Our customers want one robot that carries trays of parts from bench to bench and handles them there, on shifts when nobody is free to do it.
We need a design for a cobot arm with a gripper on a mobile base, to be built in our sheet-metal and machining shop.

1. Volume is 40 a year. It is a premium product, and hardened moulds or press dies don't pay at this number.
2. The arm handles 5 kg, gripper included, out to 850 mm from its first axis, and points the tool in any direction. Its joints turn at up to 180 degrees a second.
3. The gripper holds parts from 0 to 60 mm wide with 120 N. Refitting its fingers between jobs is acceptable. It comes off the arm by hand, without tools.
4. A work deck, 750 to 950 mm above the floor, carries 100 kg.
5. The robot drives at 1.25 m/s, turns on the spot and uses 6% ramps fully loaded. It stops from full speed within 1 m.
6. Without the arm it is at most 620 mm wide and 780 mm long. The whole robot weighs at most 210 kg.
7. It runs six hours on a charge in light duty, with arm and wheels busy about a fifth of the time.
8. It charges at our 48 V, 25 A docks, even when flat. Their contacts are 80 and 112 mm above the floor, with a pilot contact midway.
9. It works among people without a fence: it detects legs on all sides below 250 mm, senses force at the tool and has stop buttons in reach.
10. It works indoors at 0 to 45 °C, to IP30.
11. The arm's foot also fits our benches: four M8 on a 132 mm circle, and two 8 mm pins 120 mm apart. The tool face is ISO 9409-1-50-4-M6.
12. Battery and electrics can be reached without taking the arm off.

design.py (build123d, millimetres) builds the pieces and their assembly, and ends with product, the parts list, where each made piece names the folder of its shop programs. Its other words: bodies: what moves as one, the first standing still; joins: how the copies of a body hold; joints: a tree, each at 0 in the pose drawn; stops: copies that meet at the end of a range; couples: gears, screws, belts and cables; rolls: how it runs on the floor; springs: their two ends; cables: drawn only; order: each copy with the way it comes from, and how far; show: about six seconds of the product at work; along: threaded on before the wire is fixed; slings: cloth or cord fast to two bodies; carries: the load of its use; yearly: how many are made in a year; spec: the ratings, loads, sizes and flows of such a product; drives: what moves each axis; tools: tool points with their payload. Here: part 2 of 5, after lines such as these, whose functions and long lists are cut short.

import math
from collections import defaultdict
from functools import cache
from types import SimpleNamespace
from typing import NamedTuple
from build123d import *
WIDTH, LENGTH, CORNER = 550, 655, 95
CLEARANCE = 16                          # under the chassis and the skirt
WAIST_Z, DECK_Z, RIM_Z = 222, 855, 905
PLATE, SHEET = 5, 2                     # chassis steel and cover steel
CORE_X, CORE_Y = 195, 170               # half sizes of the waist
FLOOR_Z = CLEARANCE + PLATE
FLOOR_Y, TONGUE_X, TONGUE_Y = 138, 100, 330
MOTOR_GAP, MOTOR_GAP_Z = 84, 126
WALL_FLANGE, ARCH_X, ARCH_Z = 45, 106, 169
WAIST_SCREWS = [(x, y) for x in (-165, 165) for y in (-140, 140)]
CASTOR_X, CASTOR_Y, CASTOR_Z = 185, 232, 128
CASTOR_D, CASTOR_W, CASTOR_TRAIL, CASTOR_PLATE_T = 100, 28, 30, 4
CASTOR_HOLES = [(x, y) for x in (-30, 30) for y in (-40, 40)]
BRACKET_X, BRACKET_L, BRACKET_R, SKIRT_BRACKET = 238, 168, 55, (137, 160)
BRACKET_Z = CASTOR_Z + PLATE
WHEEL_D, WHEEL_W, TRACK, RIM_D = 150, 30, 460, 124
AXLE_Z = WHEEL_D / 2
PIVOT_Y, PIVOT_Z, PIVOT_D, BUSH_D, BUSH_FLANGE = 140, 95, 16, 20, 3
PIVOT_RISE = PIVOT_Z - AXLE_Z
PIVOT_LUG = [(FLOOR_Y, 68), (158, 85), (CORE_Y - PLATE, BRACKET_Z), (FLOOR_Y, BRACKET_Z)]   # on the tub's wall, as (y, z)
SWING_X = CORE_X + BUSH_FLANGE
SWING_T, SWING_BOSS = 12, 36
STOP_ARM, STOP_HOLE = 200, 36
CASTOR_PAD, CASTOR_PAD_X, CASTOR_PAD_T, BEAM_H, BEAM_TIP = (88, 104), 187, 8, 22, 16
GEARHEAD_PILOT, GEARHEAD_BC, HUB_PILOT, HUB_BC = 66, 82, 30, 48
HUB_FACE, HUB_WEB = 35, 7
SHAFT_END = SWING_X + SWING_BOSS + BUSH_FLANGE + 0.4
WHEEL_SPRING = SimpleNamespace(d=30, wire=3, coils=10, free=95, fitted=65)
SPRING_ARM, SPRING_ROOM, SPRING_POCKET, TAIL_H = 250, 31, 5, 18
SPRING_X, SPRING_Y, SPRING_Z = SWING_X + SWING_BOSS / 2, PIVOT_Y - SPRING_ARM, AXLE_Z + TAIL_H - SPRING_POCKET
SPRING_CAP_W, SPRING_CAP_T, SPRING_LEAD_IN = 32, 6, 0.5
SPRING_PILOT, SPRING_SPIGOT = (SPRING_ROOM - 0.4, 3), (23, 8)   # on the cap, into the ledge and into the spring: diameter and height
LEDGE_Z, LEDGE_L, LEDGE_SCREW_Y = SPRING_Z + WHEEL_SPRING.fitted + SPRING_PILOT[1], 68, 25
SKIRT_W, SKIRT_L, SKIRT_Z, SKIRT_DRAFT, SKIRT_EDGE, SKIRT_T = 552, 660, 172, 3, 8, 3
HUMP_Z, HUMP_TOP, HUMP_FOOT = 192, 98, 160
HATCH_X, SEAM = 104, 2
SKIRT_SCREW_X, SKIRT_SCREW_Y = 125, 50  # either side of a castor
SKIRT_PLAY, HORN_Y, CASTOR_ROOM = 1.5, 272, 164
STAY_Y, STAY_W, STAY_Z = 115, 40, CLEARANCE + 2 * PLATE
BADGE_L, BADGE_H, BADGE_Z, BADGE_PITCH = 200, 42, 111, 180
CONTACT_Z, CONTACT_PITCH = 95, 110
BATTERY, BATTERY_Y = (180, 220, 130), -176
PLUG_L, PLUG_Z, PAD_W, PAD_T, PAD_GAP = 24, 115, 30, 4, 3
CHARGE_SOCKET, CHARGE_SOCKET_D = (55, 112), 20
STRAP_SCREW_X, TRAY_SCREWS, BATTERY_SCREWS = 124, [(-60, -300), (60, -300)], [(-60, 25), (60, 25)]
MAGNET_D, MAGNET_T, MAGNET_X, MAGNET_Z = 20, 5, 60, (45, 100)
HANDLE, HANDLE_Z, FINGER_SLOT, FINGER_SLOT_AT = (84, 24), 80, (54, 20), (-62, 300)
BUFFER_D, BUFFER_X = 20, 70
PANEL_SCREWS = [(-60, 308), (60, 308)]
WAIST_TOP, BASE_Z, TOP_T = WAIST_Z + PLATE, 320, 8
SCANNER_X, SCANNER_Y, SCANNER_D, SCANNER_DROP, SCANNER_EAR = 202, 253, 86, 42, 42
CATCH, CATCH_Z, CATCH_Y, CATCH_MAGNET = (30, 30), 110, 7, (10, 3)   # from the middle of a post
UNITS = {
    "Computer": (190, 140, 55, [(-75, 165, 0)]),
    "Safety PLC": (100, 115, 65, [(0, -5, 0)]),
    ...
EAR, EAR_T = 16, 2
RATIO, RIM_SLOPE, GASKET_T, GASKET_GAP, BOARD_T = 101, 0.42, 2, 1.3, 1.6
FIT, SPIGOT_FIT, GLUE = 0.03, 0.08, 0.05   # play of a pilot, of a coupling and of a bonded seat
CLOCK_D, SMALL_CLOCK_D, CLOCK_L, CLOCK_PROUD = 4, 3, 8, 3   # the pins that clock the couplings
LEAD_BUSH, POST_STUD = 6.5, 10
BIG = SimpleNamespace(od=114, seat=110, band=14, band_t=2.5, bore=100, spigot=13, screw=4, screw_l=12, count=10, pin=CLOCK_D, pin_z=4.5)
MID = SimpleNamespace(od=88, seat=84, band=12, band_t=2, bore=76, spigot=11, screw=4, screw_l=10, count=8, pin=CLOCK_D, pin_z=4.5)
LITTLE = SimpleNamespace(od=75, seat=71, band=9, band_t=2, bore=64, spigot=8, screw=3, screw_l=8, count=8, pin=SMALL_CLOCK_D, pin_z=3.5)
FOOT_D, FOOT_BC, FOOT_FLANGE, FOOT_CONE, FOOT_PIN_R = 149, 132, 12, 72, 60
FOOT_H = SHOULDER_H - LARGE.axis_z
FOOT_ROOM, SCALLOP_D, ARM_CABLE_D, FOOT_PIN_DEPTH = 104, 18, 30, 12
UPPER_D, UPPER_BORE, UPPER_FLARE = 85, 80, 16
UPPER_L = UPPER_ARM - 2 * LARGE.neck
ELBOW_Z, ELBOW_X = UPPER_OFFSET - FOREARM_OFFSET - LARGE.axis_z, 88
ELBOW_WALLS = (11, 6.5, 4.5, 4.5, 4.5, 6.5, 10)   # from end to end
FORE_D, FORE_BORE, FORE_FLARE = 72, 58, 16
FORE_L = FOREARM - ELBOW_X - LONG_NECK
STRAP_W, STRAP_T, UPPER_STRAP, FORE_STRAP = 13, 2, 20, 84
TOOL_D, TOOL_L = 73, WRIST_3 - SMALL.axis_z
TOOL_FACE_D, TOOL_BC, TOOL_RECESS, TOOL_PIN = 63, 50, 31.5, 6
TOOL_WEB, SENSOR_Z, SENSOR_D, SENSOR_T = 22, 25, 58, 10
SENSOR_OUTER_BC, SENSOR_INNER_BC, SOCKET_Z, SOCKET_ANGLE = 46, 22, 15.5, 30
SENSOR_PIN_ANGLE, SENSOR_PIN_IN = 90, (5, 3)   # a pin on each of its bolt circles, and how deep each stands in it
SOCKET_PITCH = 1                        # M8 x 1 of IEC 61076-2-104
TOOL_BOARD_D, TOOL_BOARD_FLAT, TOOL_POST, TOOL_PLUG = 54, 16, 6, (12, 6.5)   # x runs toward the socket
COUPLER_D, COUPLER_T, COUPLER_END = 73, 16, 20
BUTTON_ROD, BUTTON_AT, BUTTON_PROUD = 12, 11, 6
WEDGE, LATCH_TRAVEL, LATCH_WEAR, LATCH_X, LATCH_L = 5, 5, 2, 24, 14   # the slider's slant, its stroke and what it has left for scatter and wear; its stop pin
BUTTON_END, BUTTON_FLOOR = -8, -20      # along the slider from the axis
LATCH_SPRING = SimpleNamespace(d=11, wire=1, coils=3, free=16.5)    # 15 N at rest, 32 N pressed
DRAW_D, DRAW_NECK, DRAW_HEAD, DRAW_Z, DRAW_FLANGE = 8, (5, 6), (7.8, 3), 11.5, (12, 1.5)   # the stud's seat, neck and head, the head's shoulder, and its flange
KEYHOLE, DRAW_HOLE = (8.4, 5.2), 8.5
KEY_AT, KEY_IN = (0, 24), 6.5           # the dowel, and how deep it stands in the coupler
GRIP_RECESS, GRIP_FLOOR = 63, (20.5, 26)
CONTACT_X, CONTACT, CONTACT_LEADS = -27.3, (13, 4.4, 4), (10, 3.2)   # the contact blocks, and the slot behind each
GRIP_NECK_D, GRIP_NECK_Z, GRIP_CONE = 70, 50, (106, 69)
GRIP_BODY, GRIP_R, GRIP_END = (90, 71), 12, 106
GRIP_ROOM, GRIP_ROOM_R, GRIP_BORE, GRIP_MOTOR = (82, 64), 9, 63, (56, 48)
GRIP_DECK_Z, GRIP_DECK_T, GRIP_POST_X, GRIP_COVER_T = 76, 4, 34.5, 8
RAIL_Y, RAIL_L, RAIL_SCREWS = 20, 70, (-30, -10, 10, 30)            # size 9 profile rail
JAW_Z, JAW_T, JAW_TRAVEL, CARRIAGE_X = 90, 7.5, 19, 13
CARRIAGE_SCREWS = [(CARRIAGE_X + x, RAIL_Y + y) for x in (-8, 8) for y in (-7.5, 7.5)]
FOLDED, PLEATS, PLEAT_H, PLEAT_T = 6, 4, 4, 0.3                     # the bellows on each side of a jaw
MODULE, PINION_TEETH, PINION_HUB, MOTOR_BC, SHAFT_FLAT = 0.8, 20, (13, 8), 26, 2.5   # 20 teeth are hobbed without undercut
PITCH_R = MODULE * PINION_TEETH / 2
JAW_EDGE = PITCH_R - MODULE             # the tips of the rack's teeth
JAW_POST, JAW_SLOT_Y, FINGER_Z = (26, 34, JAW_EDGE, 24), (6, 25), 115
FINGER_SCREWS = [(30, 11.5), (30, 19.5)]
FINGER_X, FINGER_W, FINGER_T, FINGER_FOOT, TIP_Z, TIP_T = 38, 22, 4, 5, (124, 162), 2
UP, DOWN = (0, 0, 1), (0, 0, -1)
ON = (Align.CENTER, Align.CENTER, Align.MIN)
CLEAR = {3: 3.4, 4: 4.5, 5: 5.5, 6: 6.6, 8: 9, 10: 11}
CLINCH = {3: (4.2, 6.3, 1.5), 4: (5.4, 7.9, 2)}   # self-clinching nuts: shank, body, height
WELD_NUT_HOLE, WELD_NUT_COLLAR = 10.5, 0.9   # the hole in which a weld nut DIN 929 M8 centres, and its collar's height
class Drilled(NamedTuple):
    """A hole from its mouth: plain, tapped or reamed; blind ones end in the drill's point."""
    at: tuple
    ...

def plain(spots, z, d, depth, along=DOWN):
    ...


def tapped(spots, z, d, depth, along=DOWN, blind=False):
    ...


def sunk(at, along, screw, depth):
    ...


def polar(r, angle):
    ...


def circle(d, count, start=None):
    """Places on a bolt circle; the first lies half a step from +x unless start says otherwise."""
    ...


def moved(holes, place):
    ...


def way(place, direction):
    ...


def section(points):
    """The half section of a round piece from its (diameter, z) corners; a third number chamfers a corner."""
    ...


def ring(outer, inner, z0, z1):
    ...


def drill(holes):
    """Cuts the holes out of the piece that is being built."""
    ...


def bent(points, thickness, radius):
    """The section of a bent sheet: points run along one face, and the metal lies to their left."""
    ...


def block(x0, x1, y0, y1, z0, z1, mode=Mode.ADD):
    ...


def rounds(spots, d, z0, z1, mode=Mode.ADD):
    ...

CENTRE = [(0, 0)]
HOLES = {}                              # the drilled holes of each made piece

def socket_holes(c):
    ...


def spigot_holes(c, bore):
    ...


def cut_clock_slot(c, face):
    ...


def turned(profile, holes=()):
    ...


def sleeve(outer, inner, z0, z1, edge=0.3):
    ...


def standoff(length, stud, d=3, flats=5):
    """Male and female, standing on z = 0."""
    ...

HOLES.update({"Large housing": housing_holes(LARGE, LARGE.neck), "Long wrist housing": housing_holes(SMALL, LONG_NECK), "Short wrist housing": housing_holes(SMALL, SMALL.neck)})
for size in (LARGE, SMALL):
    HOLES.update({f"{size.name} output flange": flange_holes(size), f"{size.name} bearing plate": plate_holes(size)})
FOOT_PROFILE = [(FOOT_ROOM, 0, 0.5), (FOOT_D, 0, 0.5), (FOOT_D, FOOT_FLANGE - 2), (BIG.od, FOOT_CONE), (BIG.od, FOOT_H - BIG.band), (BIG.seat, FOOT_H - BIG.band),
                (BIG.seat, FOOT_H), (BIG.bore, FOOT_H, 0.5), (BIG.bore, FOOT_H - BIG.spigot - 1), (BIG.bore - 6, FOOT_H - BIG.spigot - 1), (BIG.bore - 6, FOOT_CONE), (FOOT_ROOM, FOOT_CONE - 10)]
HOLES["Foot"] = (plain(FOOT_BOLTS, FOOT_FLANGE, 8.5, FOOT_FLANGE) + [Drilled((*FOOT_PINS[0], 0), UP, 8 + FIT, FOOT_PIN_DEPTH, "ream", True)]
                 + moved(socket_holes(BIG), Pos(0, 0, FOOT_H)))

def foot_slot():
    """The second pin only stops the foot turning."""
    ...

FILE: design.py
def make_foot():
    with BuildPart() as part:
        revolve(section(FOOT_PROFILE), Axis.Z)
        with BuildSketch(Plane.XY.offset(FOOT_FLANGE)):   # room for the bolts' heads
            with PolarLocations(FOOT_BC / 2 + 10.5, 4, 45):
                SlotCenterToCenter(20, SCALLOP_D)
        extrude(amount=FOOT_H, mode=Mode.SUBTRACT)
        extrude(foot_slot(), FOOT_PIN_DEPTH, mode=Mode.SUBTRACT)
        cut_clock_slot(BIG, Pos(0, 0, FOOT_H))
        drill(HOLES["Foot"])
    return part.part


UPPER_END_BORE = 88
UPPER_HALF = [(UPPER_BORE, UPPER_FLARE), (UPPER_END_BORE, 4), (UPPER_END_BORE, -BIG.spigot), (BIG.bore - SPIGOT_FIT, -BIG.spigot, 0.5), (BIG.bore - SPIGOT_FIT, 0),
              (BIG.seat, 0), (BIG.seat, 3), (UPPER_D + 6, UPPER_FLARE - 3), (UPPER_D, UPPER_STRAP)]
UPPER_PROFILE = UPPER_HALF + [(d, UPPER_L - z, *edge) for d, z, *edge in UPPER_HALF[::-1]]
HOLES["Upper arm tube"] = spigot_holes(BIG, UPPER_END_BORE) + moved(spigot_holes(BIG, UPPER_END_BORE), Pos(0, 0, UPPER_L) * Rot(180, 0, 0))


def make_upper_arm_tube():
    return turned(UPPER_PROFILE, HOLES["Upper arm tube"])


ELBOW_INLET, ELBOW_OUTLET = Rot(180, 0, 0), Pos(ELBOW_X, 0, ELBOW_Z) * Rot(0, 90, 0)
HOLES["Elbow"] = moved(socket_holes(BIG), ELBOW_INLET) + moved(socket_holes(MID), ELBOW_OUTLET)


def elbow_sweep(walls=None):
    """Circles that fan from the joint's axis round to the forearm's; with walls, the room inside."""
    x, z, circles = ELBOW_X - MID.band, BIG.band, []
    for k, wall in enumerate(walls or [0] * len(ELBOW_WALLS)):
        across, up = polar(1, 90 * k / (len(ELBOW_WALLS) - 1))
        outer = Vector(x - (x + BIG.od / 2) * across, 0, z + (ELBOW_Z + MID.od / 2 - z) * up)
        inner = Vector(x - (x - BIG.od / 2) * across, 0, z + (ELBOW_Z - MID.od / 2 - z) * up)
        plane = Plane((outer + inner) / 2, x_dir=inner - outer, z_dir=(inner - outer).cross(Vector(0, 1, 0)))
        circles.append(Wire([Edge.make_circle((outer - inner).length / 2 - wall, plane)]))
    return Solid.make_loft(circles)


def make_elbow():
    with BuildPart() as part:
        add(elbow_sweep())
        for c, place in ((BIG, ELBOW_INLET), (MID, ELBOW_OUTLET)):
            add(place * turned([(c.bore, -c.band), (c.seat, -c.band), (c.seat, 0), (c.bore, 0, 0.5)]))
        add(elbow_sweep(ELBOW_WALLS), mode=Mode.SUBTRACT)
        cut_clock_slot(BIG, ELBOW_INLET)
        cut_clock_slot(MID, ELBOW_OUTLET)
        drill(HOLES["Elbow"])
    return part.part


FORE_WIDE_BORE = 66
FORE_PROFILE = [(FORE_WIDE_BORE, -MID.spigot), (MID.bore - SPIGOT_FIT, -MID.spigot, 0.5), (MID.bore - SPIGOT_FIT, 0), (MID.seat, 0), (MID.seat, 3), (FORE_D, FORE_FLARE), (FORE_D, FORE_L),
                (LITTLE.bore - SPIGOT_FIT, FORE_L), (LITTLE.bore - SPIGOT_FIT, FORE_L + LITTLE.spigot, 0.5), (FORE_BORE, FORE_L + LITTLE.spigot), (FORE_BORE, 140), (FORE_WIDE_BORE, 132)]
HOLES["Forearm tube"] = spigot_holes(MID, FORE_WIDE_BORE) + moved(spigot_holes(LITTLE, FORE_BORE), Pos(0, 0, FORE_L) * Rot(180, 0, 0))


def make_forearm_tube():
    return turned(FORE_PROFILE, HOLES["Forearm tube"])


def make_upper_arm_strap():
    return turned(sleeve(UPPER_D + 2 * STRAP_T, UPPER_D, 0, STRAP_W))


def make_forearm_strap():
    return turned(sleeve(FORE_D + 2 * STRAP_T, FORE_D, 0, STRAP_W))


TOOL_SEAM = SENSOR_Z + SENSOR_T
OUTER_PIN, INNER_PIN = polar(SENSOR_OUTER_BC / 2, SENSOR_PIN_ANGLE), polar(SENSOR_INNER_BC / 2, SENSOR_PIN_ANGLE)
TOOL_HOUSING_PROFILE = [(LITTLE.seat, 0), (LITTLE.seat, -LITTLE.band), (TOOL_D, -LITTLE.band), (TOOL_D, -TOOL_SEAM + 0.5, 0.3), (SENSOR_D + 2, -TOOL_SEAM + 0.5),
                        (SENSOR_D + 2, -SENSOR_Z - 2), (SENSOR_D + FIT, -SENSOR_Z - 2), (SENSOR_D + FIT, -SENSOR_Z), (SENSOR_INNER_BC + 10, -SENSOR_Z), (SENSOR_INNER_BC + 10, -TOOL_WEB),
                        (LITTLE.bore - 4, -TOOL_WEB), (LITTLE.bore - 4, -LITTLE.spigot - 1), (LITTLE.bore, -LITTLE.spigot - 1), (LITTLE.bore, 0, 0.5)]
HOLES["Tool housing"] = (socket_holes(LITTLE) + plain(circle(SENSOR_OUTER_BC, 6, 0), -TOOL_WEB, CLEAR[3], SENSOR_Z - TOOL_WEB)
                         + [Drilled((*polar(TOOL_D / 2, SOCKET_ANGLE), -SOCKET_Z), (*polar(-1, SOCKET_ANGLE), 0), 8, 7.5, "tap", fine=SOCKET_PITCH),
                            Drilled((*OUTER_PIN, -SENSOR_Z), UP, CLOCK_D - 0.02, SENSOR_Z - TOOL_WEB, "ream")])


def make_tool_housing():
    with BuildPart() as part:
        revolve(section(TOOL_HOUSING_PROFILE), Axis.Z)
        cut_clock_slot(LITTLE, Location())
        drill(HOLES["Tool housing"])
    return part.part


def make_force_sensor():
    with BuildPart() as part:
        revolve(section([(8, -SENSOR_Z), (SENSOR_D, -SENSOR_Z), (SENSOR_D, -TOOL_SEAM + 1), (TOOL_RECESS, -TOOL_SEAM + 1), (TOOL_RECESS, -TOOL_SEAM - 1), (8, -TOOL_SEAM - 1)]), Axis.Z)
        rounds(circle(SENSOR_OUTER_BC, 6, 0), 3, -SENSOR_Z - 7, -SENSOR_Z, Mode.SUBTRACT)
        rounds(circle(SENSOR_INNER_BC, 6, 0), CLEAR[3], -TOOL_SEAM - 1, -SENSOR_Z, Mode.SUBTRACT)
        for at, z, deep in ((OUTER_PIN, -SENSOR_Z - SENSOR_PIN_IN[0] - 1, SENSOR_PIN_IN[0] + 1), (INNER_PIN, -TOOL_SEAM - 1, SENSOR_PIN_IN[1] + 1)):
            with BuildSketch(Plane.XY.offset(z)):   # the pilots centre it, so its pins stand in radial slots
                with Locations(at):
                    SlotCenterToCenter(1, CLOCK_D + FIT, rotation=SENSOR_PIN_ANGLE)
            extrude(amount=deep, mode=Mode.SUBTRACT)
    return part.part


TOOL_FLANGE_PROFILE = [(0, -TOOL_SEAM - 1), (TOOL_RECESS + FIT, -TOOL_SEAM - 1), (TOOL_RECESS + FIT, -TOOL_SEAM, 0.3), (TOOL_D, -TOOL_SEAM, 0.3), (TOOL_D, -TOOL_L + 6.5, 0.5),
                       (TOOL_FACE_D, -TOOL_L + 6.5), (TOOL_FACE_D, -TOOL_L, 0.5), (TOOL_RECESS, -TOOL_L, 0.5), (TOOL_RECESS, -TOOL_L + 6), (0, -TOOL_L + 6)]
HOLES["Tool flange"] = (tapped(circle(TOOL_BC, 4), -TOOL_L, 6, TOOL_L - TOOL_SEAM, UP) + [Drilled((0, TOOL_BC / 2, -TOOL_L), UP, TOOL_PIN, 8, "ream", True)]
                        + tapped(circle(SENSOR_INNER_BC, 6, 0), -TOOL_SEAM - 1, 3, TOOL_L - TOOL_SEAM - 7)
                        + [Drilled((*INNER_PIN, -TOOL_SEAM - 1), DOWN, CLOCK_D - 0.02, TOOL_L - TOOL_SEAM - 7, "ream")])


def make_tool_flange():
    return turned(TOOL_FLANGE_PROFILE, HOLES["Tool flange"])


TOOL_POSTS = circle(SENSOR_OUTER_BC, 2, 90)
TOOL_BOARD_Z = TOOL_POST - TOOL_WEB


def make_tool_board():
    """Makes the tool's 24 V from the arm's 48 V; the wires to socket and sensor pass its flat."""
    with BuildPart() as part:
        with BuildSketch():
            Circle(TOOL_BOARD_D / 2)
            with Locations((TOOL_BOARD_FLAT, 0)):
                Rectangle(TOOL_D, TOOL_D, align=(Align.MIN, Align.CENTER), mode=Mode.SUBTRACT)
            with Locations(*TOOL_POSTS):
                Circle(1.6, mode=Mode.SUBTRACT)
        extrude(amount=BOARD_T)
    return part.part


def make_tool_standoff():
    return standoff(TOOL_POST, 8)


def make_tool_socket():
    """M8, eight pins; z = 0 is the housing's skin."""
    return turned([(0, -8), (8, -8), (8, 0), (10, 0), (10, 2), (8, 2), (8, 7, 0.4), (5.5, 7), (5.5, 3), (0, 3)])


# ---------------------------------------------------------------- gripper
COUPLER_SCREW_Z, COUPLER_CABLE = 8, (-COUPLER_D / 2, 0, 10)
COUPLER_PROFILE = [(DRAW_HOLE, -4), (TOOL_RECESS - FIT, -4, 0.5), (TOOL_RECESS - FIT, 0), (COUPLER_D, 0, 1), (COUPLER_D, COUPLER_T, 1),
                   (GRIP_RECESS - FIT, COUPLER_T), (GRIP_RECESS - FIT, COUPLER_END, 0.8), (DRAW_HOLE, COUPLER_END)]
BUTTON_PLACE = Pos(0, 0, BUTTON_AT) * Rot(0, 90 + WEDGE, 0)
BUTTON_MOUTH = COUPLER_D / 2 / math.cos(math.radians(WEDGE))
HOLES["Tool coupler"] = (plain(circle(TOOL_BC, 4), COUPLER_SCREW_Z, CLEAR[6], COUPLER_SCREW_Z) + [Drilled((0, -TOOL_BC / 2, 0), UP, TOOL_PIN + 0.1, 8, "ream", True)]
                         + [Drilled((*KEY_AT, COUPLER_END), DOWN, TOOL_PIN - 0.02, KEY_IN + 1, "ream", True), Drilled(COUPLER_CABLE, (1, 0, 0), LEAD_BUSH, 10, blind=True)]
                         + [Drilled((LATCH_X, 0, COUPLER_END), DOWN, CLOCK_D - 0.02, COUPLER_END - BUTTON_AT, "ream", True)]
                         + moved([Drilled((0, 0, BUTTON_MOUTH), DOWN, BUTTON_ROD, BUTTON_MOUTH - BUTTON_FLOOR, "ream", True)], BUTTON_PLACE))


def contact_plan(length, width):
    with BuildSketch() as sketch:
        with Locations((CONTACT_X, 0)):
            SlotOverall(length, width, rotation=90)
    return sketch.sketch


def contact_seat():
    return contact_plan(CONTACT[0] + 2 * GLUE, CONTACT[1] + 2 * GLUE)


def make_tool_coupler():
    with BuildPart() as part:
        revolve(section(COUPLER_PROFILE), Axis.Z)
        extrude(Pos(0, 0, COUPLER_END) * contact_seat(), CONTACT[2], dir=DOWN, mode=Mode.SUBTRACT)
        extrude(Pos(0, 0, COUPLER_CABLE[2]) * contact_plan(*CONTACT_LEADS), COUPLER_END, dir=UP, mode=Mode.SUBTRACT)
        rounds(circle(TOOL_BC, 4), 10.6, COUPLER_SCREW_Z, COUPLER_END, Mode.SUBTRACT)
        drill(HOLES["Tool coupler"])
        with Locations(BUTTON_PLACE * Pos(0, 0, BUTTON_MOUTH)):   # the slider's bore runs out on the slant
            Cylinder(BUTTON_ROD / 2, 2, mode=Mode.SUBTRACT)
    return part.part


BUTTON_PROFILE = [(0, BUTTON_END), (BUTTON_ROD - 0.05, BUTTON_END, 0.3), (BUTTON_ROD - 0.05, COUPLER_D / 2 + BUTTON_PROUD, 1), (0, COUPLER_D / 2 + BUTTON_PROUD)]


def latch_slot(x, width):
    """Room in the slider for what stands at x in the coupler, over its whole stroke."""
    with BuildSketch() as sketch:
        with Locations((x + (LATCH_TRAVEL - LATCH_WEAR) / 2, 0)):
            SlotCenterToCenter(LATCH_TRAVEL + LATCH_WEAR, width)
    return sketch.sketch


def make_release_button():
    """z runs outward from the coupler's axis. The floor of the pocket for the stud's head is the wedge."""
    coupler = BUTTON_PLACE.inverse()
    with BuildPart() as part:
        revolve(section(BUTTON_PROFILE), Axis.Z)
        for outline, depth in ((latch_slot(0, KEYHOLE[0]), DRAW_Z), (latch_slot(0, KEYHOLE[1]), COUPLER_END), (latch_slot(LATCH_X, CLOCK_D + 0.1), COUPLER_END)):
            extrude(coupler * outline, depth, dir=way(coupler, UP), mode=Mode.SUBTRACT)
        with Locations(coupler * Pos(LATCH_TRAVEL, 0)):
            Cylinder(KEYHOLE[0] / 2, COUPLER_END, align=ON, mode=Mode.SUBTRACT)
    return part.part


def make_latch_pin():
    return turned([(0, 0), (CLOCK_D, 0, 0.4), (CLOCK_D, LATCH_L, 0.4), (0, LATCH_L)])


def make_latch_spring():
    with BuildPart() as part:
        revolve(ring(LATCH_SPRING.d, LATCH_SPRING.d - 2 * LATCH_SPRING.wire, 0, BUTTON_END - BUTTON_FLOOR), Axis.Z)
    return part.part


DRAW_GROOVE = (DRAW_NECK[0], DRAW_Z, DRAW_Z + DRAW_NECK[1])


def draw_profile(grooved=True):
    (head, high), (flange, thick), (neck, z0, z1), (front, back) = DRAW_HEAD, DRAW_FLANGE, DRAW_GROOVE, GRIP_FLOOR
    groove = [(head, z0), (neck, z0), (neck, z1), (head, z1)] * grooved
    return [(0, z0 - high), (head, z0 - high, 0.8), *groove, (head, front - 0.5), (DRAW_D + 0.03, front), (DRAW_D + 0.03, back), (flange, back), (flange, back + thick), (0, back + thick)]


def make_draw_stud():
    return turned(draw_profile())


def make_spring_contacts():
    with BuildPart() as part:
        extrude(Pos(0, 0, COUPLER_END) * contact_plan(*CONTACT[:2]), CONTACT[2], dir=DOWN)
        rounds([(CONTACT_X, 2.54 * (k - 1.5)) for k in range(4)], 1.5, COUPLER_END, GRIP_FLOOR[0])
    return part.part


def make_contact_pads():
    with BuildPart() as part:
        extrude(Pos(0, 0, GRIP_FLOOR[0]) * contact_plan(*CONTACT[:2]), CONTACT[2], dir=UP)
    return part.part


GRIP_POSTS = [(-GRIP_POST_X, 0), (GRIP_POST_X, 0)]
GRIP_PROFILE = [(GRIP_RECESS, COUPLER_T, 0.4), (GRIP_NECK_D, COUPLER_T), (GRIP_NECK_D, GRIP_NECK_Z), GRIP_CONE, (GRIP_CONE[0], GRIP_END),
                (GRIP_BORE, GRIP_END), (GRIP_BORE, GRIP_FLOOR[1]), (0, GRIP_FLOOR[1]), (0, GRIP_FLOOR[0]), (GRIP_RECESS, GRIP_FLOOR[0])]
HOLES["Gripper body"] = tapped(GRIP_POSTS, GRIP_DECK_Z, 3, 8, DOWN, True) + [Drilled((0, 0, GRIP_FLOOR[0]), UP, DRAW_D, GRIP_FLOOR[1] - GRIP_FLOOR[0], "ream")]


def key_slot():
    """Radial, since the spigot centres the gripper."""
    with BuildSketch() as sketch:
        with Locations(KEY_AT):
            SlotCenterToCenter(2, TOOL_PIN + 0.02, rotation=90)
    return sketch.sketch


def make_gripper_body():
    """It goes on straight and one way only, while the button is held; in any other place the dowel keeps it off the latch and the contacts."""
    with BuildPart() as part:
        revolve(section(GRIP_PROFILE), Axis.Z)
        with BuildSketch():
            RectangleRounded(*GRIP_BODY, GRIP_R)
        extrude(amount=GRIP_END, mode=Mode.INTERSECT)
        with BuildSketch(Plane.XY.offset(GRIP_DECK_Z)):
            RectangleRounded(*GRIP_ROOM, GRIP_ROOM_R)
        extrude(amount=GRIP_END, mode=Mode.SUBTRACT)
        for outline, depth in ((key_slot(), GRIP_FLOOR[1]), (contact_plan(*CONTACT_LEADS), GRIP_FLOOR[1]), (contact_seat(), GRIP_FLOOR[0] + CONTACT[2])):
            extrude(outline, depth, dir=UP, mode=Mode.SUBTRACT)
        drill(HOLES["Gripper body"])
    return part.part


GRIP_RAIL_Z = GRIP_DECK_Z + GRIP_DECK_T
RAIL_SPOTS = [(x, s * RAIL_Y) for s in (1, -1) for x in RAIL_SCREWS]
HOLES["Gripper deck"] = (plain(GRIP_POSTS, GRIP_RAIL_Z, CLEAR[3], GRIP_DECK_T) + tapped(RAIL_SPOTS, GRIP_RAIL_Z, 3, GRIP_DECK_T)
                         + [sunk((x, y, GRIP_RAIL_Z), DOWN, 3, GRIP_DECK_T) for x, y in circle(MOTOR_BC, 4)] + [Drilled((0, 0, GRIP_RAIL_Z), DOWN, 16, GRIP_DECK_T, "ream")])


def make_gripper_deck():
    with BuildPart() as part:
        with BuildSketch(Plane.XY.offset(GRIP_DECK_Z)):
            RectangleRounded(GRIP_ROOM[0] - 0.6, GRIP_ROOM[1] - 0.6, GRIP_ROOM_R)
        extrude(amount=GRIP_DECK_T)
        drill(HOLES["Gripper deck"])
    return part.part


HOLES["Gripper cover"] = [sunk((x, y, GRIP_END + GRIP_COVER_T), DOWN, 3, GRIP_COVER_T) for x, y in GRIP_POSTS]
COVER_SLOT = (JAW_POST[0] - JAW_TRAVEL - FOLDED, JAW_POST[1] + FOLDED, *JAW_SLOT_Y)


def make_gripper_cover():
    x0, x1, y0, y1 = COVER_SLOT
    with BuildPart() as part:
        with BuildSketch(Plane.XY.offset(GRIP_END)):
            RectangleRounded(*GRIP_BODY, GRIP_R)
            with Locations(*[(s * (x0 + x1) / 2, s * (y0 + y1) / 2) for s in (1, -1)]):
                RectangleRounded(x1 - x0, y1 - y0, 0.4, mode=Mode.SUBTRACT)
        extrude(amount=GRIP_COVER_T)
        fillet(part.faces().sort_by(Axis.Z)[-1].outer_wire().edges(), 2)
        drill(HOLES["Gripper cover"])
    return part.part


def bellows(x0, x1):
    """Pleats between a jaw's post and an end of its slot."""
    top, run = FINGER_Z - 0.4, (x1 - x0 - PLEAT_T) / (2 * PLEATS)
    fold = [(x0 + k * run, top - PLEAT_H * (1 - k % 2)) for k in range(2 * PLEATS + 1)]
    with BuildPart() as part:
        with BuildSketch(Plane.XZ.offset(-(COVER_SLOT[2] + COVER_SLOT[3]) / 2)):
            for pleat in zip(fold, fold[1:]):
                (low_x, low), (high_x, high) = sorted(pleat, key=lambda p: p[1])
                Polygon((low_x, low), (low_x + PLEAT_T, low), (high_x + PLEAT_T, high), (high_x, high), align=None)
            with Locations(*[(x, GRIP_END) for x in (x0, x1 - PLEAT_T)]):   # end plates
                Rectangle(PLEAT_T, top - PLEAT_H - GRIP_END, align=(Align.MIN, Align.MIN))
        extrude(amount=(COVER_SLOT[3] - COVER_SLOT[2]) / 2 - 0.4, both=True)
    return part.part


def make_inner_bellows():
    return bellows(COVER_SLOT[0], JAW_POST[0])


def make_outer_bellows():
    return bellows(JAW_POST[1], COVER_SLOT[1])


def make_gripper_motor():
    d, back = GRIP_MOTOR[0], GRIP_DECK_Z - GRIP_MOTOR[1]
    with BuildPart() as part:
        revolve(section([(0, back), (d, back, 1), (d, GRIP_DECK_Z, 0.5), (16 - FIT, GRIP_DECK_Z), (16 - FIT, GRIP_RAIL_Z), (6.1, GRIP_RAIL_Z), (6.1, 62), (0, 62)]), Axis.Z)
        rounds(circle(MOTOR_BC, 4), 3, GRIP_DECK_Z - 6, GRIP_DECK_Z, Mode.SUBTRACT)
    return part.part


def make_gripper_motor_shaft():
    with BuildPart() as part:
        revolve(section([(0, 62.1), (6, 62.1), (6, JAW_Z + JAW_T, 0.4), (0, JAW_Z + JAW_T)]), Axis.Z)
        block(SHAFT_FLAT, 4, -3, 3, GRIP_RAIL_Z + 1, JAW_Z + JAW_T, Mode.SUBTRACT)
    return part.part


PRESSURE, BACKLASH = math.radians(20), 0.05
PINION_PROFILE = [(6 + FIT, -PINION_HUB[1]), (PINION_HUB[0], -PINION_HUB[1], 0.3), (PINION_HUB[0], 0), (2 * PITCH_R + 2 * MODULE, 0), (2 * PITCH_R + 2 * MODULE, JAW_T), (6 + FIT, JAW_T)]
HOLES["Pinion"] = [Drilled((PINION_HUB[0] / 2, 0, -PINION_HUB[1] / 2), (-1, 0, 0), 3, 4, "tap")]

def make_pinion():
    """Involute teeth, the first on +x; a set screw in the hub bears on the flat of the motor's shaft."""
    base, root, tip = PITCH_R * math.cos(PRESSURE), PITCH_R - 1.25 * MODULE, PITCH_R + MODULE
    involute = lambda r: math.tan(a := math.acos(min(base / r, 1))) - a
    half = lambda r: math.degrees((math.pi * MODULE / 2 - BACKLASH) / (2 * PITCH_R) + involute(PITCH_R) - involute(r))
    radii, step = [base + (tip - base) * k / 4 for k in range(5)], 360 / PINION_TEETH
    with BuildPart() as part:
        revolve(section(PINION_PROFILE), Axis.Z)
        with BuildSketch() as gap:
            with BuildLine():
                Spline(*[polar(r, half(r)) for r in radii])
                Spline(*[polar(r, step - half(r)) for r in radii])
                Polyline(polar(base, half(base)), polar(root, half(base) + 1), polar(root, step - half(base) - 1), polar(base, step - half(base)))
                Polyline(polar(tip, half(tip)), polar(tip + 1, step / 2), polar(tip, step - half(tip)))
            make_face()
        extrude([gap.face().rotate(Axis.Z, k * step) for k in range(PINION_TEETH)], JAW_T, dir=UP, mode=Mode.SUBTRACT)
        drill(HOLES["Pinion"])
    return part.part


JAW_BACK, JAW_STOP_Y, JAW_CORNER = 31, 22, 7
RACK_GAPS = [(k + 0.5) * math.pi * MODULE for k in range(-8, 10)]   # from the jaw's tail to its post
HOLES["Jaw"] = plain(CARRIAGE_SCREWS, JAW_Z + JAW_T, CLEAR[3], JAW_T) + tapped(FINGER_SCREWS, FINGER_Z, 4, 8.5, DOWN, True)


def jaw_plan():
    """Its two ends stop against the walls of the body's pocket."""
    nose, tail = GRIP_ROOM[0] / 2, JAW_TRAVEL - GRIP_ROOM[0] / 2
    with BuildSketch() as sketch:
        Polygon((tail, JAW_EDGE), (nose, JAW_EDGE), (nose, JAW_STOP_Y), (nose - JAW_CORNER, JAW_BACK), (tail + JAW_CORNER, JAW_BACK), (tail, JAW_STOP_Y), align=None)
    return sketch.sketch


def make_jaw():
    """A rack on the carriage, with a post that reaches through the cover."""
    deep, slope = 2.25 * MODULE, math.tan(PRESSURE)
    wide = math.pi * MODULE / 4 + BACKLASH / 2 + MODULE * slope
    with BuildPart() as part:
        extrude(Pos(0, 0, JAW_Z) * jaw_plan(), JAW_T, dir=UP)
        block(*JAW_POST, JAW_Z + JAW_T, FINGER_Z)
        with BuildSketch(Plane.XY.offset(JAW_Z)):
            with Locations(*[(x, JAW_EDGE) for x in RACK_GAPS]):
                Polygon((-wide, 0), (wide, 0), (wide - deep * slope, deep), (deep * slope - wide, deep), align=None)
        extrude(amount=JAW_T, mode=Mode.SUBTRACT)
        drill(HOLES["Jaw"])
    return part.part


def make_gripper_rail():
    with BuildPart() as part:
        block(-RAIL_L / 2, RAIL_L / 2, -4.5, 4.5, 0, 6.5)
        for side in (-1, 1):
            block(-RAIL_L / 2, RAIL_L / 2, side * 3.7, side * 4.5, 3.6, 5.2, Mode.SUBTRACT)
        rounds([(x, 0) for x in RAIL_SCREWS], 3.5, 0, 3, Mode.SUBTRACT)
        rounds([(x, 0) for x in RAIL_SCREWS], 6, 3, 6.5, Mode.SUBTRACT)
    return part.part


def make_gripper_carriage():
    with BuildPart() as part:
        block(-20, 20, -10, 10, 2, 10)
        block(-20, 20, -4.55, 4.55, 2, 6.55, Mode.SUBTRACT)
        for side in (-1, 1):
            block(-20, 20, side * 3.75, side * 4.6, 3.65, 5.15)
        rounds([(x - CARRIAGE_X, y - RAIL_Y) for x, y in CARRIAGE_SCREWS], 3, 7, 10, Mode.SUBTRACT)
    return part.part


FINGER_ROOT = FINGER_Z + FINGER_FOOT
FINGER_PLAN = (JAW_POST[0] - 2, FINGER_X + FINGER_T / 2, -JAW_POST[3], JAW_POST[3])
HOLES["Finger"] = plain([(x, s * y) for x, y in FINGER_SCREWS for s in (1, -1)], FINGER_ROOT, CLEAR[4], FINGER_FOOT)


def make_finger():
    """It grips from 30 to 68; turned round on its other two holes, from 0 to 36."""
    with BuildPart() as part:
        block(*FINGER_PLAN, FINGER_Z, FINGER_ROOT)
        block(FINGER_X - FINGER_T / 2, FINGER_X + FINGER_T / 2, -FINGER_W / 2, FINGER_W / 2, FINGER_ROOT, TIP_Z[1] - 6)
        drill(HOLES["Finger"])
    return part.part


def make_finger_tip():
    """A rubber sleeve that is pushed over the blade."""
    with BuildPart() as part:
        with BuildSketch(Plane.YZ):
            with Locations((0, sum(TIP_Z) / 2)):
                RectangleRounded(FINGER_W + 2 * TIP_T + 1, TIP_Z[1] - TIP_Z[0], 5)
        extrude(amount=FINGER_T / 2 + TIP_T, both=True)
        block(-FINGER_T / 2, FINGER_T / 2, -FINGER_W / 2, FINGER_W / 2, TIP_Z[0], TIP_Z[1] - 6, Mode.SUBTRACT)
    return part.part


# ---------------------------------------------------------------- chassis
def unit_screws(name):
    """Where the screws of a bought unit go, in its own plan."""
    length, width = UNITS[name][:2]
    return [(sx * (length + EAR) / 2, y) for sx in (-1, 1) for y in ((-width / 2 + 10, width / 2 - 10) if width > 80 else (0,))]


def unit_spots(*names):
    return [tuple((Pos(x, y) * Rot(0, 0, turn) * Pos(*spot)).position)[:2] for name in names for x, y, turn in UNITS[name][3] for spot in unit_screws(name)]


STOP_SCREW_Y = PIVOT_Y - STOP_ARM
HOLES["Chassis tub"] = (tapped(TRAY_SCREWS, FLOOR_Z, 5, PLATE) + [sunk((x, y, CLEARANCE), UP, 4, PLATE) for x, y in PANEL_SCREWS]
                        + [Drilled((s * CORE_X, y, z), (-s, 0, 0), d, PLATE, kind) for s in (-1, 1)
                           for y, z, d, kind in ((PIVOT_Y, PIVOT_Z, PIVOT_D + 0.05, "ream"), (STOP_SCREW_Y, AXLE_Z, 10.5, "plain"))])


def tub_horns():
    """The floor's four ends, which follow the skirt's inside."""
    with BuildSketch() as sketch:
        add(skirt_plan(FLOOR_Z, SKIRT_T + SKIRT_PLAY))
        Rectangle(SKIRT_W, 2 * HORN_Y, mode=Mode.SUBTRACT)
        with GridLocations(2 * CASTOR_X, 2 * CASTOR_Y, 2, 2):
            Circle(CASTOR_ROOM / 2, mode=Mode.SUBTRACT)
        fillet([v for v in sketch.vertices() if abs(abs(v.Y) - HORN_Y) < 0.01], PLATE / 2)
    return sketch.sketch


def make_chassis_tub():
    with BuildPart() as part:
        extrude(Plane.XZ * bent([(-CORE_X, WAIST_Z), (-CORE_X, CLEARANCE), (CORE_X, CLEARANCE), (CORE_X, WAIST_Z)], PLATE, PLATE), TONGUE_Y, both=True)
        for sx in (-1, 1):
            block(sx * (CORE_X - 25), sx * CORE_X, -MOTOR_GAP / 2, MOTOR_GAP / 2, CLEARANCE, MOTOR_GAP_Z, Mode.SUBTRACT)
            for sy in (-1, 1):
                block(sx * (TONGUE_X + 2), sx * CORE_X, sy * FLOOR_Y, sy * TONGUE_Y, CLEARANCE, BRACKET_Z, Mode.SUBTRACT)
                block(sx * (TONGUE_X + 2), sx * CORE_X, sy * (CORE_Y - PLATE), sy * TONGUE_Y, BRACKET_Z, WAIST_Z, Mode.SUBTRACT)
        with BuildSketch(Plane.YZ.offset(-CORE_X), Plane.YZ.offset(CORE_X - PLATE)):
            Polygon(*PIVOT_LUG, align=None)
        extrude(amount=PLATE)
        extrude(Plane.XY.offset(CLEARANCE) * tub_horns(), PLATE, dir=UP)
        drill(HOLES["Chassis tub"])
    return part.part


WALL_NUTS = [spot for spot in WAIST_SCREWS if spot[1] > 0]
HOLES["Cross wall"] = plain(WALL_NUTS, WAIST_Z, WELD_NUT_HOLE, PLATE)


def make_cross_wall():
    with BuildPart() as part:
        extrude(Plane.YZ * bent([(CORE_Y, BRACKET_Z), (CORE_Y, WAIST_Z), (CORE_Y - WALL_FLANGE, WAIST_Z)], PLATE, PLATE), CORE_X, both=True)
        block(-ARCH_X, ARCH_X, CORE_Y - PLATE, CORE_Y, BRACKET_Z, ARCH_Z, Mode.SUBTRACT)
        for s in (-1, 1):   # the flange lies between the tub's walls
            block(s * (CORE_X - PLATE - 1), s * CORE_X, 0, CORE_Y, WAIST_Z - 3 * PLATE, WAIST_Z, Mode.SUBTRACT)
        drill(HOLES["Cross wall"])
    return part.part


BRACKET_NUTS = [(CASTOR_X + x, y) for x, y in CASTOR_HOLES]
HOLES["Skirt bracket"] = tapped([(SKIRT_SCREW_X, s * SKIRT_SCREW_Y) for s in (-1, 1)], BRACKET_Z, 5, PLATE)
HOLES["Castor bracket"] = plain(BRACKET_NUTS, BRACKET_Z, WELD_NUT_HOLE, PLATE) + tapped([(STRAP_SCREW_X, 0)], BRACKET_Z, 5, PLATE) + HOLES["Skirt bracket"]


def bracket(reach, length, radius, holes):
    with BuildPart() as part:
        extrude(Plane.XZ * bent([(reach, BRACKET_Z), (TONGUE_X - PLATE, BRACKET_Z), (TONGUE_X - PLATE, FLOOR_Z)], PLATE, PLATE), length / 2, both=True)
        fillet(part.edges().filter_by(Axis.Z).group_by(Axis.X)[-1], radius)
        drill(holes)
    return part.part


def make_castor_bracket():
    return bracket(BRACKET_X, BRACKET_L, BRACKET_R, HOLES["Castor bracket"])


def make_skirt_bracket():
    return bracket(*SKIRT_BRACKET, 6, HOLES["Skirt bracket"])


def make_skirt_stay():
    with BuildPart() as part:
        block(CORE_X, on_skirt(SKIRT_W / 2, STAY_Z + PLATE, SKIRT_T + SKIRT_PLAY), -STAY_W / 2, STAY_W / 2, STAY_Z, STAY_Z + PLATE)
        fillet(part.edges().filter_by(Axis.Z).group_by(Axis.X)[-1], PLATE)
    return part.part


LEDGE_SCREWS = [(0, s * LEDGE_SCREW_Y) for s in (-1, 1)]
HOLES["Spring ledge"] = moved(tapped(LEDGE_SCREWS, LEDGE_Z, 6, PLATE), Pos(SPRING_X, 0))


def make_spring_ledge():
    with BuildPart() as part:
        block(CORE_X, 2 * SPRING_X - CORE_X, -LEDGE_L / 2, LEDGE_L / 2, LEDGE_Z - PLATE, LEDGE_Z)
        fillet(part.edges().filter_by(Axis.Z).group_by(Axis.X)[-1], PLATE)
        rounds([(SPRING_X, 0)], SPRING_ROOM, LEDGE_Z - PLATE, LEDGE_Z, Mode.SUBTRACT)
        drill(HOLES["Spring ledge"])
    return part.part


def make_castor_plate():
    with BuildPart() as part:
        with BuildSketch(Plane.XY.offset(CASTOR_Z)):
            RectangleRounded(80, 100, 8)
            with Locations(*CASTOR_HOLES):
                Circle(CLEAR[8] / 2, mode=Mode.SUBTRACT)
        extrude(amount=-CASTOR_PLATE_T)
        revolve(section([(0, 124), (40, 124), (40, 118), (52, 118), (52, 113), (0, 113)]), Axis.Z)
    return part.part


def make_castor_fork():
    half = CASTOR_W / 2 + 1
    with BuildPart() as part:
        revolve(section([(0, 108), (64, 108), (64, 123.9, 3), (40.1, 123.9), (40.1, 118.1), (52.1, 118.1), (52.1, 112.9), (0, 112.9)]), Axis.Z)
        for x in (half, -half - 3):
            with BuildSketch(Plane.YZ.offset(x)):
                Polygon((-25, 110), (-CASTOR_TRAIL - 12, CASTOR_D / 2), (-CASTOR_TRAIL - 6, CASTOR_D / 2 - 12), (-CASTOR_TRAIL + 9, CASTOR_D / 2 - 9), (25, 110), align=None)
            extrude(amount=3)
        with Locations((0, -CASTOR_TRAIL, CASTOR_D / 2)):
            Cylinder(5, 2 * half + 12, rotation=(0, 90, 0))
    return part.part


def make_castor_wheel():
    half = CASTOR_W / 2
    return turned([(10.1, -half - 0.9), (24, -half - 0.9), (24, -6), (76, -6), (80, -half), (CASTOR_D, -half, 4), (CASTOR_D, half, 4), (80, half), (76, 6), (24, 6), (24, half + 0.9), (10.1, half + 0.9)])


# ---------------------------------------------------------------- drive wheels and suspension
GEARHEAD_SCREWS = circle(GEARHEAD_BC, 4)
BEAM_Y, BEAM_END, BEAM_ROOT = CASTOR_Z + CASTOR_PAD_T - PIVOT_Z, PIVOT_Y - CASTOR_Y - CASTOR_PAD[1] / 2, -10
BEAM = [(BEAM_ROOT, BEAM_Y + BEAM_H), (BEAM_END / 2, BEAM_Y + BEAM_H), (BEAM_END, BEAM_Y + BEAM_TIP), (BEAM_END, BEAM_Y)]
SWING_AXLE, SWING_STOP = (PIVOT_Y, -PIVOT_RISE), (STOP_ARM, -PIVOT_RISE)
TAIL_END, TAIL_TOP = SPRING_ARM + SWING_BOSS / 2, TAIL_H - PIVOT_RISE
SWING_TAIL = [(PIVOT_Y + x, y - PIVOT_RISE) for x, y in ((-80, -44), (37, -44), (TAIL_END - PIVOT_Y, 0), (TAIL_END - PIVOT_Y, TAIL_H), (85, TAIL_H), (37, 44), (-50, 44))]   # round the axle
SPRING_SEAT = Plane((SPRING_ARM, TAIL_TOP - SPRING_POCKET, SWING_BOSS / 2), z_dir=(0, 1, 0))
SWING_OUTLINE = [(-28, BEAM_Y), (-20, -10), *SWING_TAIL, (15, BEAM_Y + BEAM_H), *BEAM[1:]]
INNER_BOLTS, OUTER_BOLTS = BRACKET_NUTS[:2], BRACKET_NUTS[2:]
HOLES["Left swing arm"] = (plain([(PIVOT_Y + x, y - PIVOT_RISE) for x, y in GEARHEAD_SCREWS], SWING_T, CLEAR[6], SWING_T) + [Drilled((0, 0, SWING_BOSS), DOWN, BUSH_D, SWING_BOSS, "ream")]
                           + [Drilled((PIVOT_Y - CASTOR_Y - y, BEAM_Y, x - SWING_X), (0, 1, 0), 8, BEAM_H, "tap") for x, y in OUTER_BOLTS])
HOLES["Right swing arm"] = [h._replace(at=(h.at[0], -h.at[1], h.at[2]), along=(0, -h.along[1], h.along[2])) for h in HOLES["Left swing arm"]]


def swing_outline():
    with BuildSketch() as sketch:
        Polygon(*SWING_OUTLINE, align=None)
        fillet([v for v in sketch.vertices() if BEAM_END / 2 + 1 < v.X < SPRING_ARM], 12)
    return sketch.sketch


def beam_outline():
    """The stretch over the castor keeps the plate's whole thickness."""
    with BuildSketch() as sketch:
        Polygon(*BEAM, (BEAM_ROOT, BEAM_Y), align=None)
    return sketch.sketch


def seat_outline():
    """So does the tail's end, in which the spring stands."""
    with BuildSketch() as sketch:
        with Locations((TAIL_END, TAIL_TOP)):
            Rectangle(SWING_BOSS, TAIL_H, align=Align.MAX)
    return sketch.sketch


def make_left_swing_arm():
    with BuildPart() as part:
        extrude(swing_outline(), SWING_T, dir=UP)
        extrude(beam_outline(), SWING_BOSS, dir=UP)
        extrude(seat_outline(), SWING_BOSS, dir=UP)
        rounds(CENTRE, 32, SWING_T, SWING_BOSS)
        rounds([SWING_AXLE], GEARHEAD_PILOT, 0, SWING_T, Mode.SUBTRACT)
        rounds([SWING_STOP], STOP_HOLE, 0, SWING_T, Mode.SUBTRACT)
        pocket = section([(0, 0), (SPRING_ROOM, 0), (SPRING_ROOM, SPRING_POCKET - SPRING_LEAD_IN), (SPRING_ROOM + 2 * SPRING_LEAD_IN, SPRING_POCKET), (0, SPRING_POCKET)])
        revolve(SPRING_SEAT * pocket, Axis(SPRING_SEAT.origin, SPRING_SEAT.z_dir), mode=Mode.SUBTRACT)
        drill(HOLES["Left swing arm"])
    return part.part


def make_right_swing_arm():
    return mirror(make_left_swing_arm(), Plane.XZ)


HOLES["Castor pad"] = tapped(INNER_BOLTS, CASTOR_Z + CASTOR_PAD_T, 8, CASTOR_PAD_T)


def make_castor_pad():
    """It carries a front castor inboard of the swing arm's beam."""
    return plate(Pos(CASTOR_PAD_X, 0) * RectangleRounded(*CASTOR_PAD, 8), CASTOR_Z, CASTOR_PAD_T, [(OUTER_BOLTS, CLEAR[8])], HOLES["Castor pad"])


def make_pivot_bush():
    return turned([(PIVOT_D + 0.05, -BUSH_FLANGE), (26, -BUSH_FLANGE), (26, 0), (BUSH_D + 0.05, 0), (BUSH_D + 0.05, 13, 0.5), (PIVOT_D + 0.05, 13)])


PIVOT_PROFILE = [(0, -SHAFT_END), (PIVOT_D, -SHAFT_END, 0.8), (PIVOT_D, SHAFT_END, 0.8), (0, SHAFT_END)]
HOLES["Pivot shaft"] = tapped(CENTRE, SHAFT_END, 8, 16, DOWN, True) + tapped(CENTRE, -SHAFT_END, 8, 16, UP, True)


def make_pivot_shaft():
    return turned(PIVOT_PROFILE, HOLES["Pivot shaft"])


def make_pivot_washer():
    return turned(sleeve(24, 8.4, 0, 2))


def make_wheel_spring():
    with BuildPart() as part:
        revolve(ring(WHEEL_SPRING.d, WHEEL_SPRING.d - 2 * WHEEL_SPRING.wire, 0, WHEEL_SPRING.fitted), Axis.Z)
    return part.part


HOLES["Spring cap"] = plain(LEDGE_SCREWS, 0, CLEAR[6], SPRING_CAP_T)


def spring_cap_outline():
    with BuildSketch() as sketch:
        RectangleRounded(SPRING_CAP_W, LEDGE_L, PLATE)
    return sketch.sketch


def make_spring_cap():
    """z = 0 lies on the ledge; the spigot keeps the cap on the spring while its screws are started."""
    with BuildPart() as part:
        extrude(spring_cap_outline(), SPRING_CAP_T, dir=DOWN)
        for d, high in (SPRING_PILOT, SPRING_SPIGOT):
            rounds(CENTRE, d, 0, high)
            chamfer(part.edges().group_by(Axis.Z)[-1], SPRING_LEAD_IN)
        drill(HOLES["Spring cap"])
    return part.part


def make_traction_motor():
    """Servo with brake and encoder behind a planetary wheel gearhead; z = 0 is its mounting face."""
    with BuildPart() as part:
        revolve(section([(0, -183), (56, -183, 2), (56, -158), (0, -158)]), Axis.Z)
        with BuildSketch(Plane.XY.offset(-158)):
            RectangleRounded(60, 60, 7)
        extrude(amount=90)
        revolve(section([(0, -68), (64, -68), (64, 0), (GEARHEAD_PILOT - FIT, 0), (GEARHEAD_PILOT - FIT, 23, 0.5), (0, 23)]), Axis.Z)
        with BuildSketch():
            RectangleRounded(72, 72, 6)
            with Locations(*GEARHEAD_SCREWS):
                Circle(3, mode=Mode.SUBTRACT)
        extrude(amount=-10)
        revolve(section([(0, -20), (54.1, -20), (54.1, 15), (46.1, 15), (46.1, 23), (0, 23)]), Axis.Z, mode=Mode.SUBTRACT)
    return part.part


def make_traction_output():
    with BuildPart() as part:
        revolve(section([(0, -19.9), (54, -19.9), (54, 14.9), (46, 14.9), (46, 23.1), (62, 23.1), (62, HUB_FACE), (HUB_PILOT - FIT, HUB_FACE), (HUB_PILOT - FIT, HUB_FACE + 5, 0.5), (0, HUB_FACE + 5)]), Axis.Z)
        rounds(circle(HUB_BC, 6), 6, HUB_FACE - 11, HUB_FACE, Mode.SUBTRACT)
    return part.part


WHEEL_IN, WHEEL_OUT = (TRACK - WHEEL_W) / 2 - SWING_X, (TRACK + WHEEL_W) / 2 - SWING_X
HUB_PROFILE = [(HUB_PILOT, HUB_FACE, 0.5), (108, HUB_FACE), (108, WHEEL_IN), (RIM_D - 0.15, WHEEL_IN, 1), (RIM_D - 0.15, WHEEL_OUT, 1), (108, WHEEL_OUT),
               (104, HUB_FACE + HUB_WEB), (HUB_PILOT, HUB_FACE + HUB_WEB)]
HOLES["Wheel hub"] = plain(circle(HUB_BC, 6), HUB_FACE + HUB_WEB, CLEAR[6], HUB_WEB)


def make_wheel_hub():
    return turned(HUB_PROFILE, HOLES["Wheel hub"])


def make_tyre():
    return turned(sleeve(WHEEL_D, RIM_D, WHEEL_IN, WHEEL_OUT, 3))


# ---------------------------------------------------------------- skirt, end panels and battery
LEAN = math.tan(math.radians(SKIRT_DRAFT))


def on_skirt(half, z, inset=0):
    """How far out the skirt's face stands at height z."""
    return half - (z - CLEARANCE) * LEAN - inset * math.hypot(1, LEAN)


def skirt_plan(z, inset):
    with BuildSketch() as sketch:
        RectangleRounded(2 * on_skirt(SKIRT_W / 2, z, inset), 2 * on_skirt(SKIRT_L / 2, z, inset), on_skirt(CORNER + 1, z, inset))
    return sketch.sketch


def skirt_form(inset, foot=CLEARANCE):
    """The solid under the skirt's outside (inset 0) or inside, with a hump over the drive wheels."""
    top, far = HUMP_Z + 10, SKIRT_L
    shift = inset * math.tan(math.atan2(HUMP_Z - SKIRT_Z, HUMP_FOOT - HUMP_TOP) / 2)
    half = [(far, foot), (far, SKIRT_Z - inset), (HUMP_FOOT - shift, SKIRT_Z - inset), (HUMP_TOP - shift, HUMP_Z - inset)]
    with BuildPart() as part:
        for z in (foot, top):
            with BuildSketch(Plane.XY.offset(z)):
                add(skirt_plan(z, inset))
        loft(ruled=True)
        with BuildSketch(Plane.YZ) as side:
            Polygon(*half, *[(-y, z) for y, z in half[::-1]], align=None)
            fillet(side.vertices().group_by(Axis.Y)[-1], 60 - inset)
            fillet([v for v in side.vertices() if abs(abs(v.X) - half[2][0]) < 0.01], 60 + inset)
        extrude(amount=SKIRT_W, both=True, mode=Mode.INTERSECT)
        crown = [f for f in part.faces() if f.normal_at().Z > 0.8]
        fillet([e for f in crown for e in f.edges() if sum(e in g.edges() for g in crown) == 1], SKIRT_EDGE - inset)
    return part.part


SKIRT_SPOTS = [(SKIRT_SCREW_X, sy * CASTOR_Y + s * SKIRT_SCREW_Y) for sy in (-1, 1) for s in (-1, 1)]
BADGE_PLANE = Plane((on_skirt(SKIRT_W / 2, BADGE_Z), 0, BADGE_Z), x_dir=(0, 1, 0), z_dir=(1, 0, LEAN))
BADGE_SPOTS = [(-BADGE_PITCH / 2, 0), (BADGE_PITCH / 2, 0)]
HOLES["Skirt"] = plain(SKIRT_SPOTS, SKIRT_Z, 7, SKIRT_T) + moved(plain(BADGE_SPOTS, 0, CLEAR[3], SKIRT_T), BADGE_PLANE.location)


def make_skirt():
    # its lower edge runs out straight, since a formed sheet that turns in would not leave its tool
    with BuildPart() as part:
        add(skirt_form(0))
        add(skirt_form(SKIRT_T, CLEARANCE - 5), mode=Mode.SUBTRACT)
        split(bisect_by=Plane.YZ.offset(HATCH_X + SEAM))
        with BuildSketch(Plane.XY.offset(SKIRT_Z - 10)):
            RectangleRounded(2 * (CORE_X + SEAM + 1), 2 * (CORE_Y + SEAM + 1), 6)
        extrude(amount=HUMP_Z, mode=Mode.SUBTRACT)
        drill(HOLES["Skirt"])
    return part.part


def make_badge():
    with BuildPart() as part:
        with BuildSketch():
            SlotOverall(BADGE_L, BADGE_H)
            with Locations(*BADGE_SPOTS):
                Circle(CLEAR[3] / 2, mode=Mode.SUBTRACT)
        extrude(amount=SHEET)
    return part.part


def spacer(outer, screw, length):
    return turned(sleeve(outer, CLEAR[screw], 0, length))


SKIRT_POST = SKIRT_Z - SKIRT_T - BRACKET_Z


def make_skirt_standoff():
    return standoff(SKIRT_POST, 8, 5, 10)


def end_plane(z, inset=0):
    """On the front face of the skirt, looking out."""
    return Plane((0, on_skirt(SKIRT_L / 2, z, inset), z), x_dir=(-1, 0, 0), z_dir=(0, 1, LEAN))


def end_line(z):
    return [(on_skirt(SKIRT_L / 2, z), z), (on_skirt(SKIRT_L / 2, SKIRT_Z), SKIRT_Z), (CORE_Y + 3, SKIRT_Z)]


def make_battery_hatch():
    """It stands on the tub's tongue, its lid lies on two buffers, and four magnets keep it upright."""
    with BuildPart() as part:
        extrude(Plane.YZ * bent(end_line(FLOOR_Z + SHEET * math.sin(math.radians(SKIRT_DRAFT))), SHEET, SKIRT_EDGE - SHEET), HATCH_X, both=True)
        with BuildSketch(end_plane(95)):   # finger notch
            with Locations((HATCH_X, 0)):
                SlotOverall(20, 8, rotation=90)
        extrude(amount=-SHEET - 1, mode=Mode.SUBTRACT)
        with BuildSketch(Plane.XY.offset(SKIRT_Z)):   # the fingers hook in here, under the waist
            with Locations(FINGER_SLOT_AT):
                SlotOverall(*FINGER_SLOT)
        extrude(amount=-SHEET, mode=Mode.SUBTRACT)
    return part.part


CONTACT_SCREWS = [(-CONTACT_PITCH / 2, 0), (CONTACT_PITCH / 2, 0)]
HOLES["Front panel"] = plain(PANEL_SCREWS, FLOOR_Z + SHEET, CLINCH[4][0], SHEET) + moved(plain(CONTACT_SCREWS, 0, CLINCH[4][0], SHEET), end_plane(CONTACT_Z).location)


def make_front_panel():
    with BuildPart() as part:
        extrude(Plane.YZ * bent([(PANEL_SCREWS[0][1] - 9, FLOOR_Z), *end_line(FLOOR_Z)], SHEET, SKIRT_EDGE - SHEET), HATCH_X, both=True)
        for s in (-1, 1):   # the foot lies between the skirt brackets
            block(s * (TONGUE_X - PLATE - 4), s * HATCH_X, CORE_Y, SKIRT_L, FLOOR_Z, FLOOR_Z + 12, Mode.SUBTRACT)
        with BuildSketch(end_plane(CONTACT_Z)):
            SlotOverall(50, 20)
        extrude(amount=-SHEET - 1, mode=Mode.SUBTRACT)
        drill(HOLES["Front panel"])
    return part.part


def make_charging_contacts():
    with BuildPart() as part:
        with BuildSketch():
            RectangleRounded(CONTACT_PITCH + 20, 60, 6)
            with Locations(*CONTACT_SCREWS):
                Circle(CLEAR[4] / 2, mode=Mode.SUBTRACT)
        extrude(amount=8)
        for y in (-16, 16):
            block(-42, 42, y - 9, y + 9, 8, 12)
        rounds([(-12, 0), (12, 0)], 8, -14, 0)
        rounds(CENTRE, 8, -14, 11)   # the pilot makes last and breaks first
    return part.part


BATTERY_Z = FLOOR_Z + SHEET
BATTERY_FRONT = Plane((0, BATTERY[1] / 2, 0), x_dir=(-1, 0, 0), z_dir=(0, 1, 0)).location
BATTERY_PLACE = Pos(0, BATTERY_Y, BATTERY_Z)
BATTERY_INSERTS = moved(tapped(BATTERY_SCREWS, 0, 5, 10), BATTERY_FRONT)
HOLES["Battery tray"] = plain(TRAY_SCREWS, BATTERY_Z, CLEAR[5], SHEET) + moved(plain(BATTERY_SCREWS, SHEET, CLEAR[5], SHEET), BATTERY_PLACE * BATTERY_FRONT)


def make_battery_tray():
    """Its rear wall leans with the hatch, carries the hatch's magnets, and has the handle by which the battery is drawn."""
    rear = [(-on_skirt(SKIRT_L / 2, z, SHEET + MAGNET_T), z) for z in (MAGNET_Z[-1] + 20, FLOOR_Z)]
    front = BATTERY_Y + BATTERY[1] / 2 + SHEET
    with BuildPart() as part:
        extrude(Plane.YZ * bent([*rear, (front, FLOOR_Z), (front, FLOOR_Z + 40)], SHEET, SHEET), BATTERY[0] / 2 + 2, both=True)
        with BuildSketch(Plane(Rot(0, 0, 180) * end_plane(HANDLE_Z, MAGNET_T).location)):
            SlotOverall(*HANDLE)
        extrude(amount=-2 * SHEET - 1, mode=Mode.SUBTRACT)
        drill(HOLES["Battery tray"])
    return part.part


HOLES["Battery strap"] = plain([(s * STRAP_SCREW_X, 0) for s in (-1, 1)], BRACKET_Z + SHEET, CLEAR[6], SHEET)
STRAP_Z = BATTERY_Z + BATTERY[2] + PAD_GAP


def make_battery_strap():
    half = [(STRAP_SCREW_X + 10, BRACKET_Z), (TONGUE_X + 4, BRACKET_Z), (TONGUE_X + 4, STRAP_Z)]
    with BuildPart() as part:
        extrude(Plane.XZ * bent([*[(-x, z) for x, z in half], *half[::-1]], SHEET, SHEET), PAD_W / 2, both=True)
        drill(HOLES["Battery strap"])
    return part.part


def make_battery_pad():
    """Soft self-adhesive PU foam, which presses with 10 N when squeezed by a quarter; the battery slides out under it."""
    return plate(RectangleRounded(PAD_W, PAD_W, 3), 0, PAD_T, [])


BUFFER_H = SKIRT_Z - STRAP_Z - 2 * SHEET


def make_hatch_buffer():
    return turned([(0, 0), (BUFFER_D, 0), (BUFFER_D - 4, BUFFER_H, 1), (0, BUFFER_H)])


def make_battery():
    with BuildPart() as part:
        Box(*BATTERY, align=ON)
        fillet(part.edges(), 4)
        block(-28, 28, -BATTERY[1] / 2, -BATTERY[1] / 2 - PLUG_L, PLUG_Z - 15, PLUG_Z)   # plug, behind the hatch
        with BuildSketch(Plane.XZ.offset(BATTERY[1] / 2)):   # socket for a hand charger, over the tray's wall
            with Locations(CHARGE_SOCKET):
                Circle(CHARGE_SOCKET_D / 2)
        extrude(amount=-12, mode=Mode.SUBTRACT)
        drill(BATTERY_INSERTS)
    return part.part


def magnet(d, t):
    return turned([(0, 0), (d, 0, 0.2), (d, t, 0.2), (0, t)])


def make_cover_magnet():
    return magnet(MAGNET_D, MAGNET_T)


def make_catch_magnet():
    return magnet(*CATCH_MAGNET)


# ---------------------------------------------------------------- upper storey of the base
SCANNER_PLACE, SCANNER_TURNS, CARRIER_TOP = Pos(-SCANNER_X, -SCANNER_Y), (Rot(0, 0, 0), Rot(0, 0, 180)), WAIST_TOP + PLATE
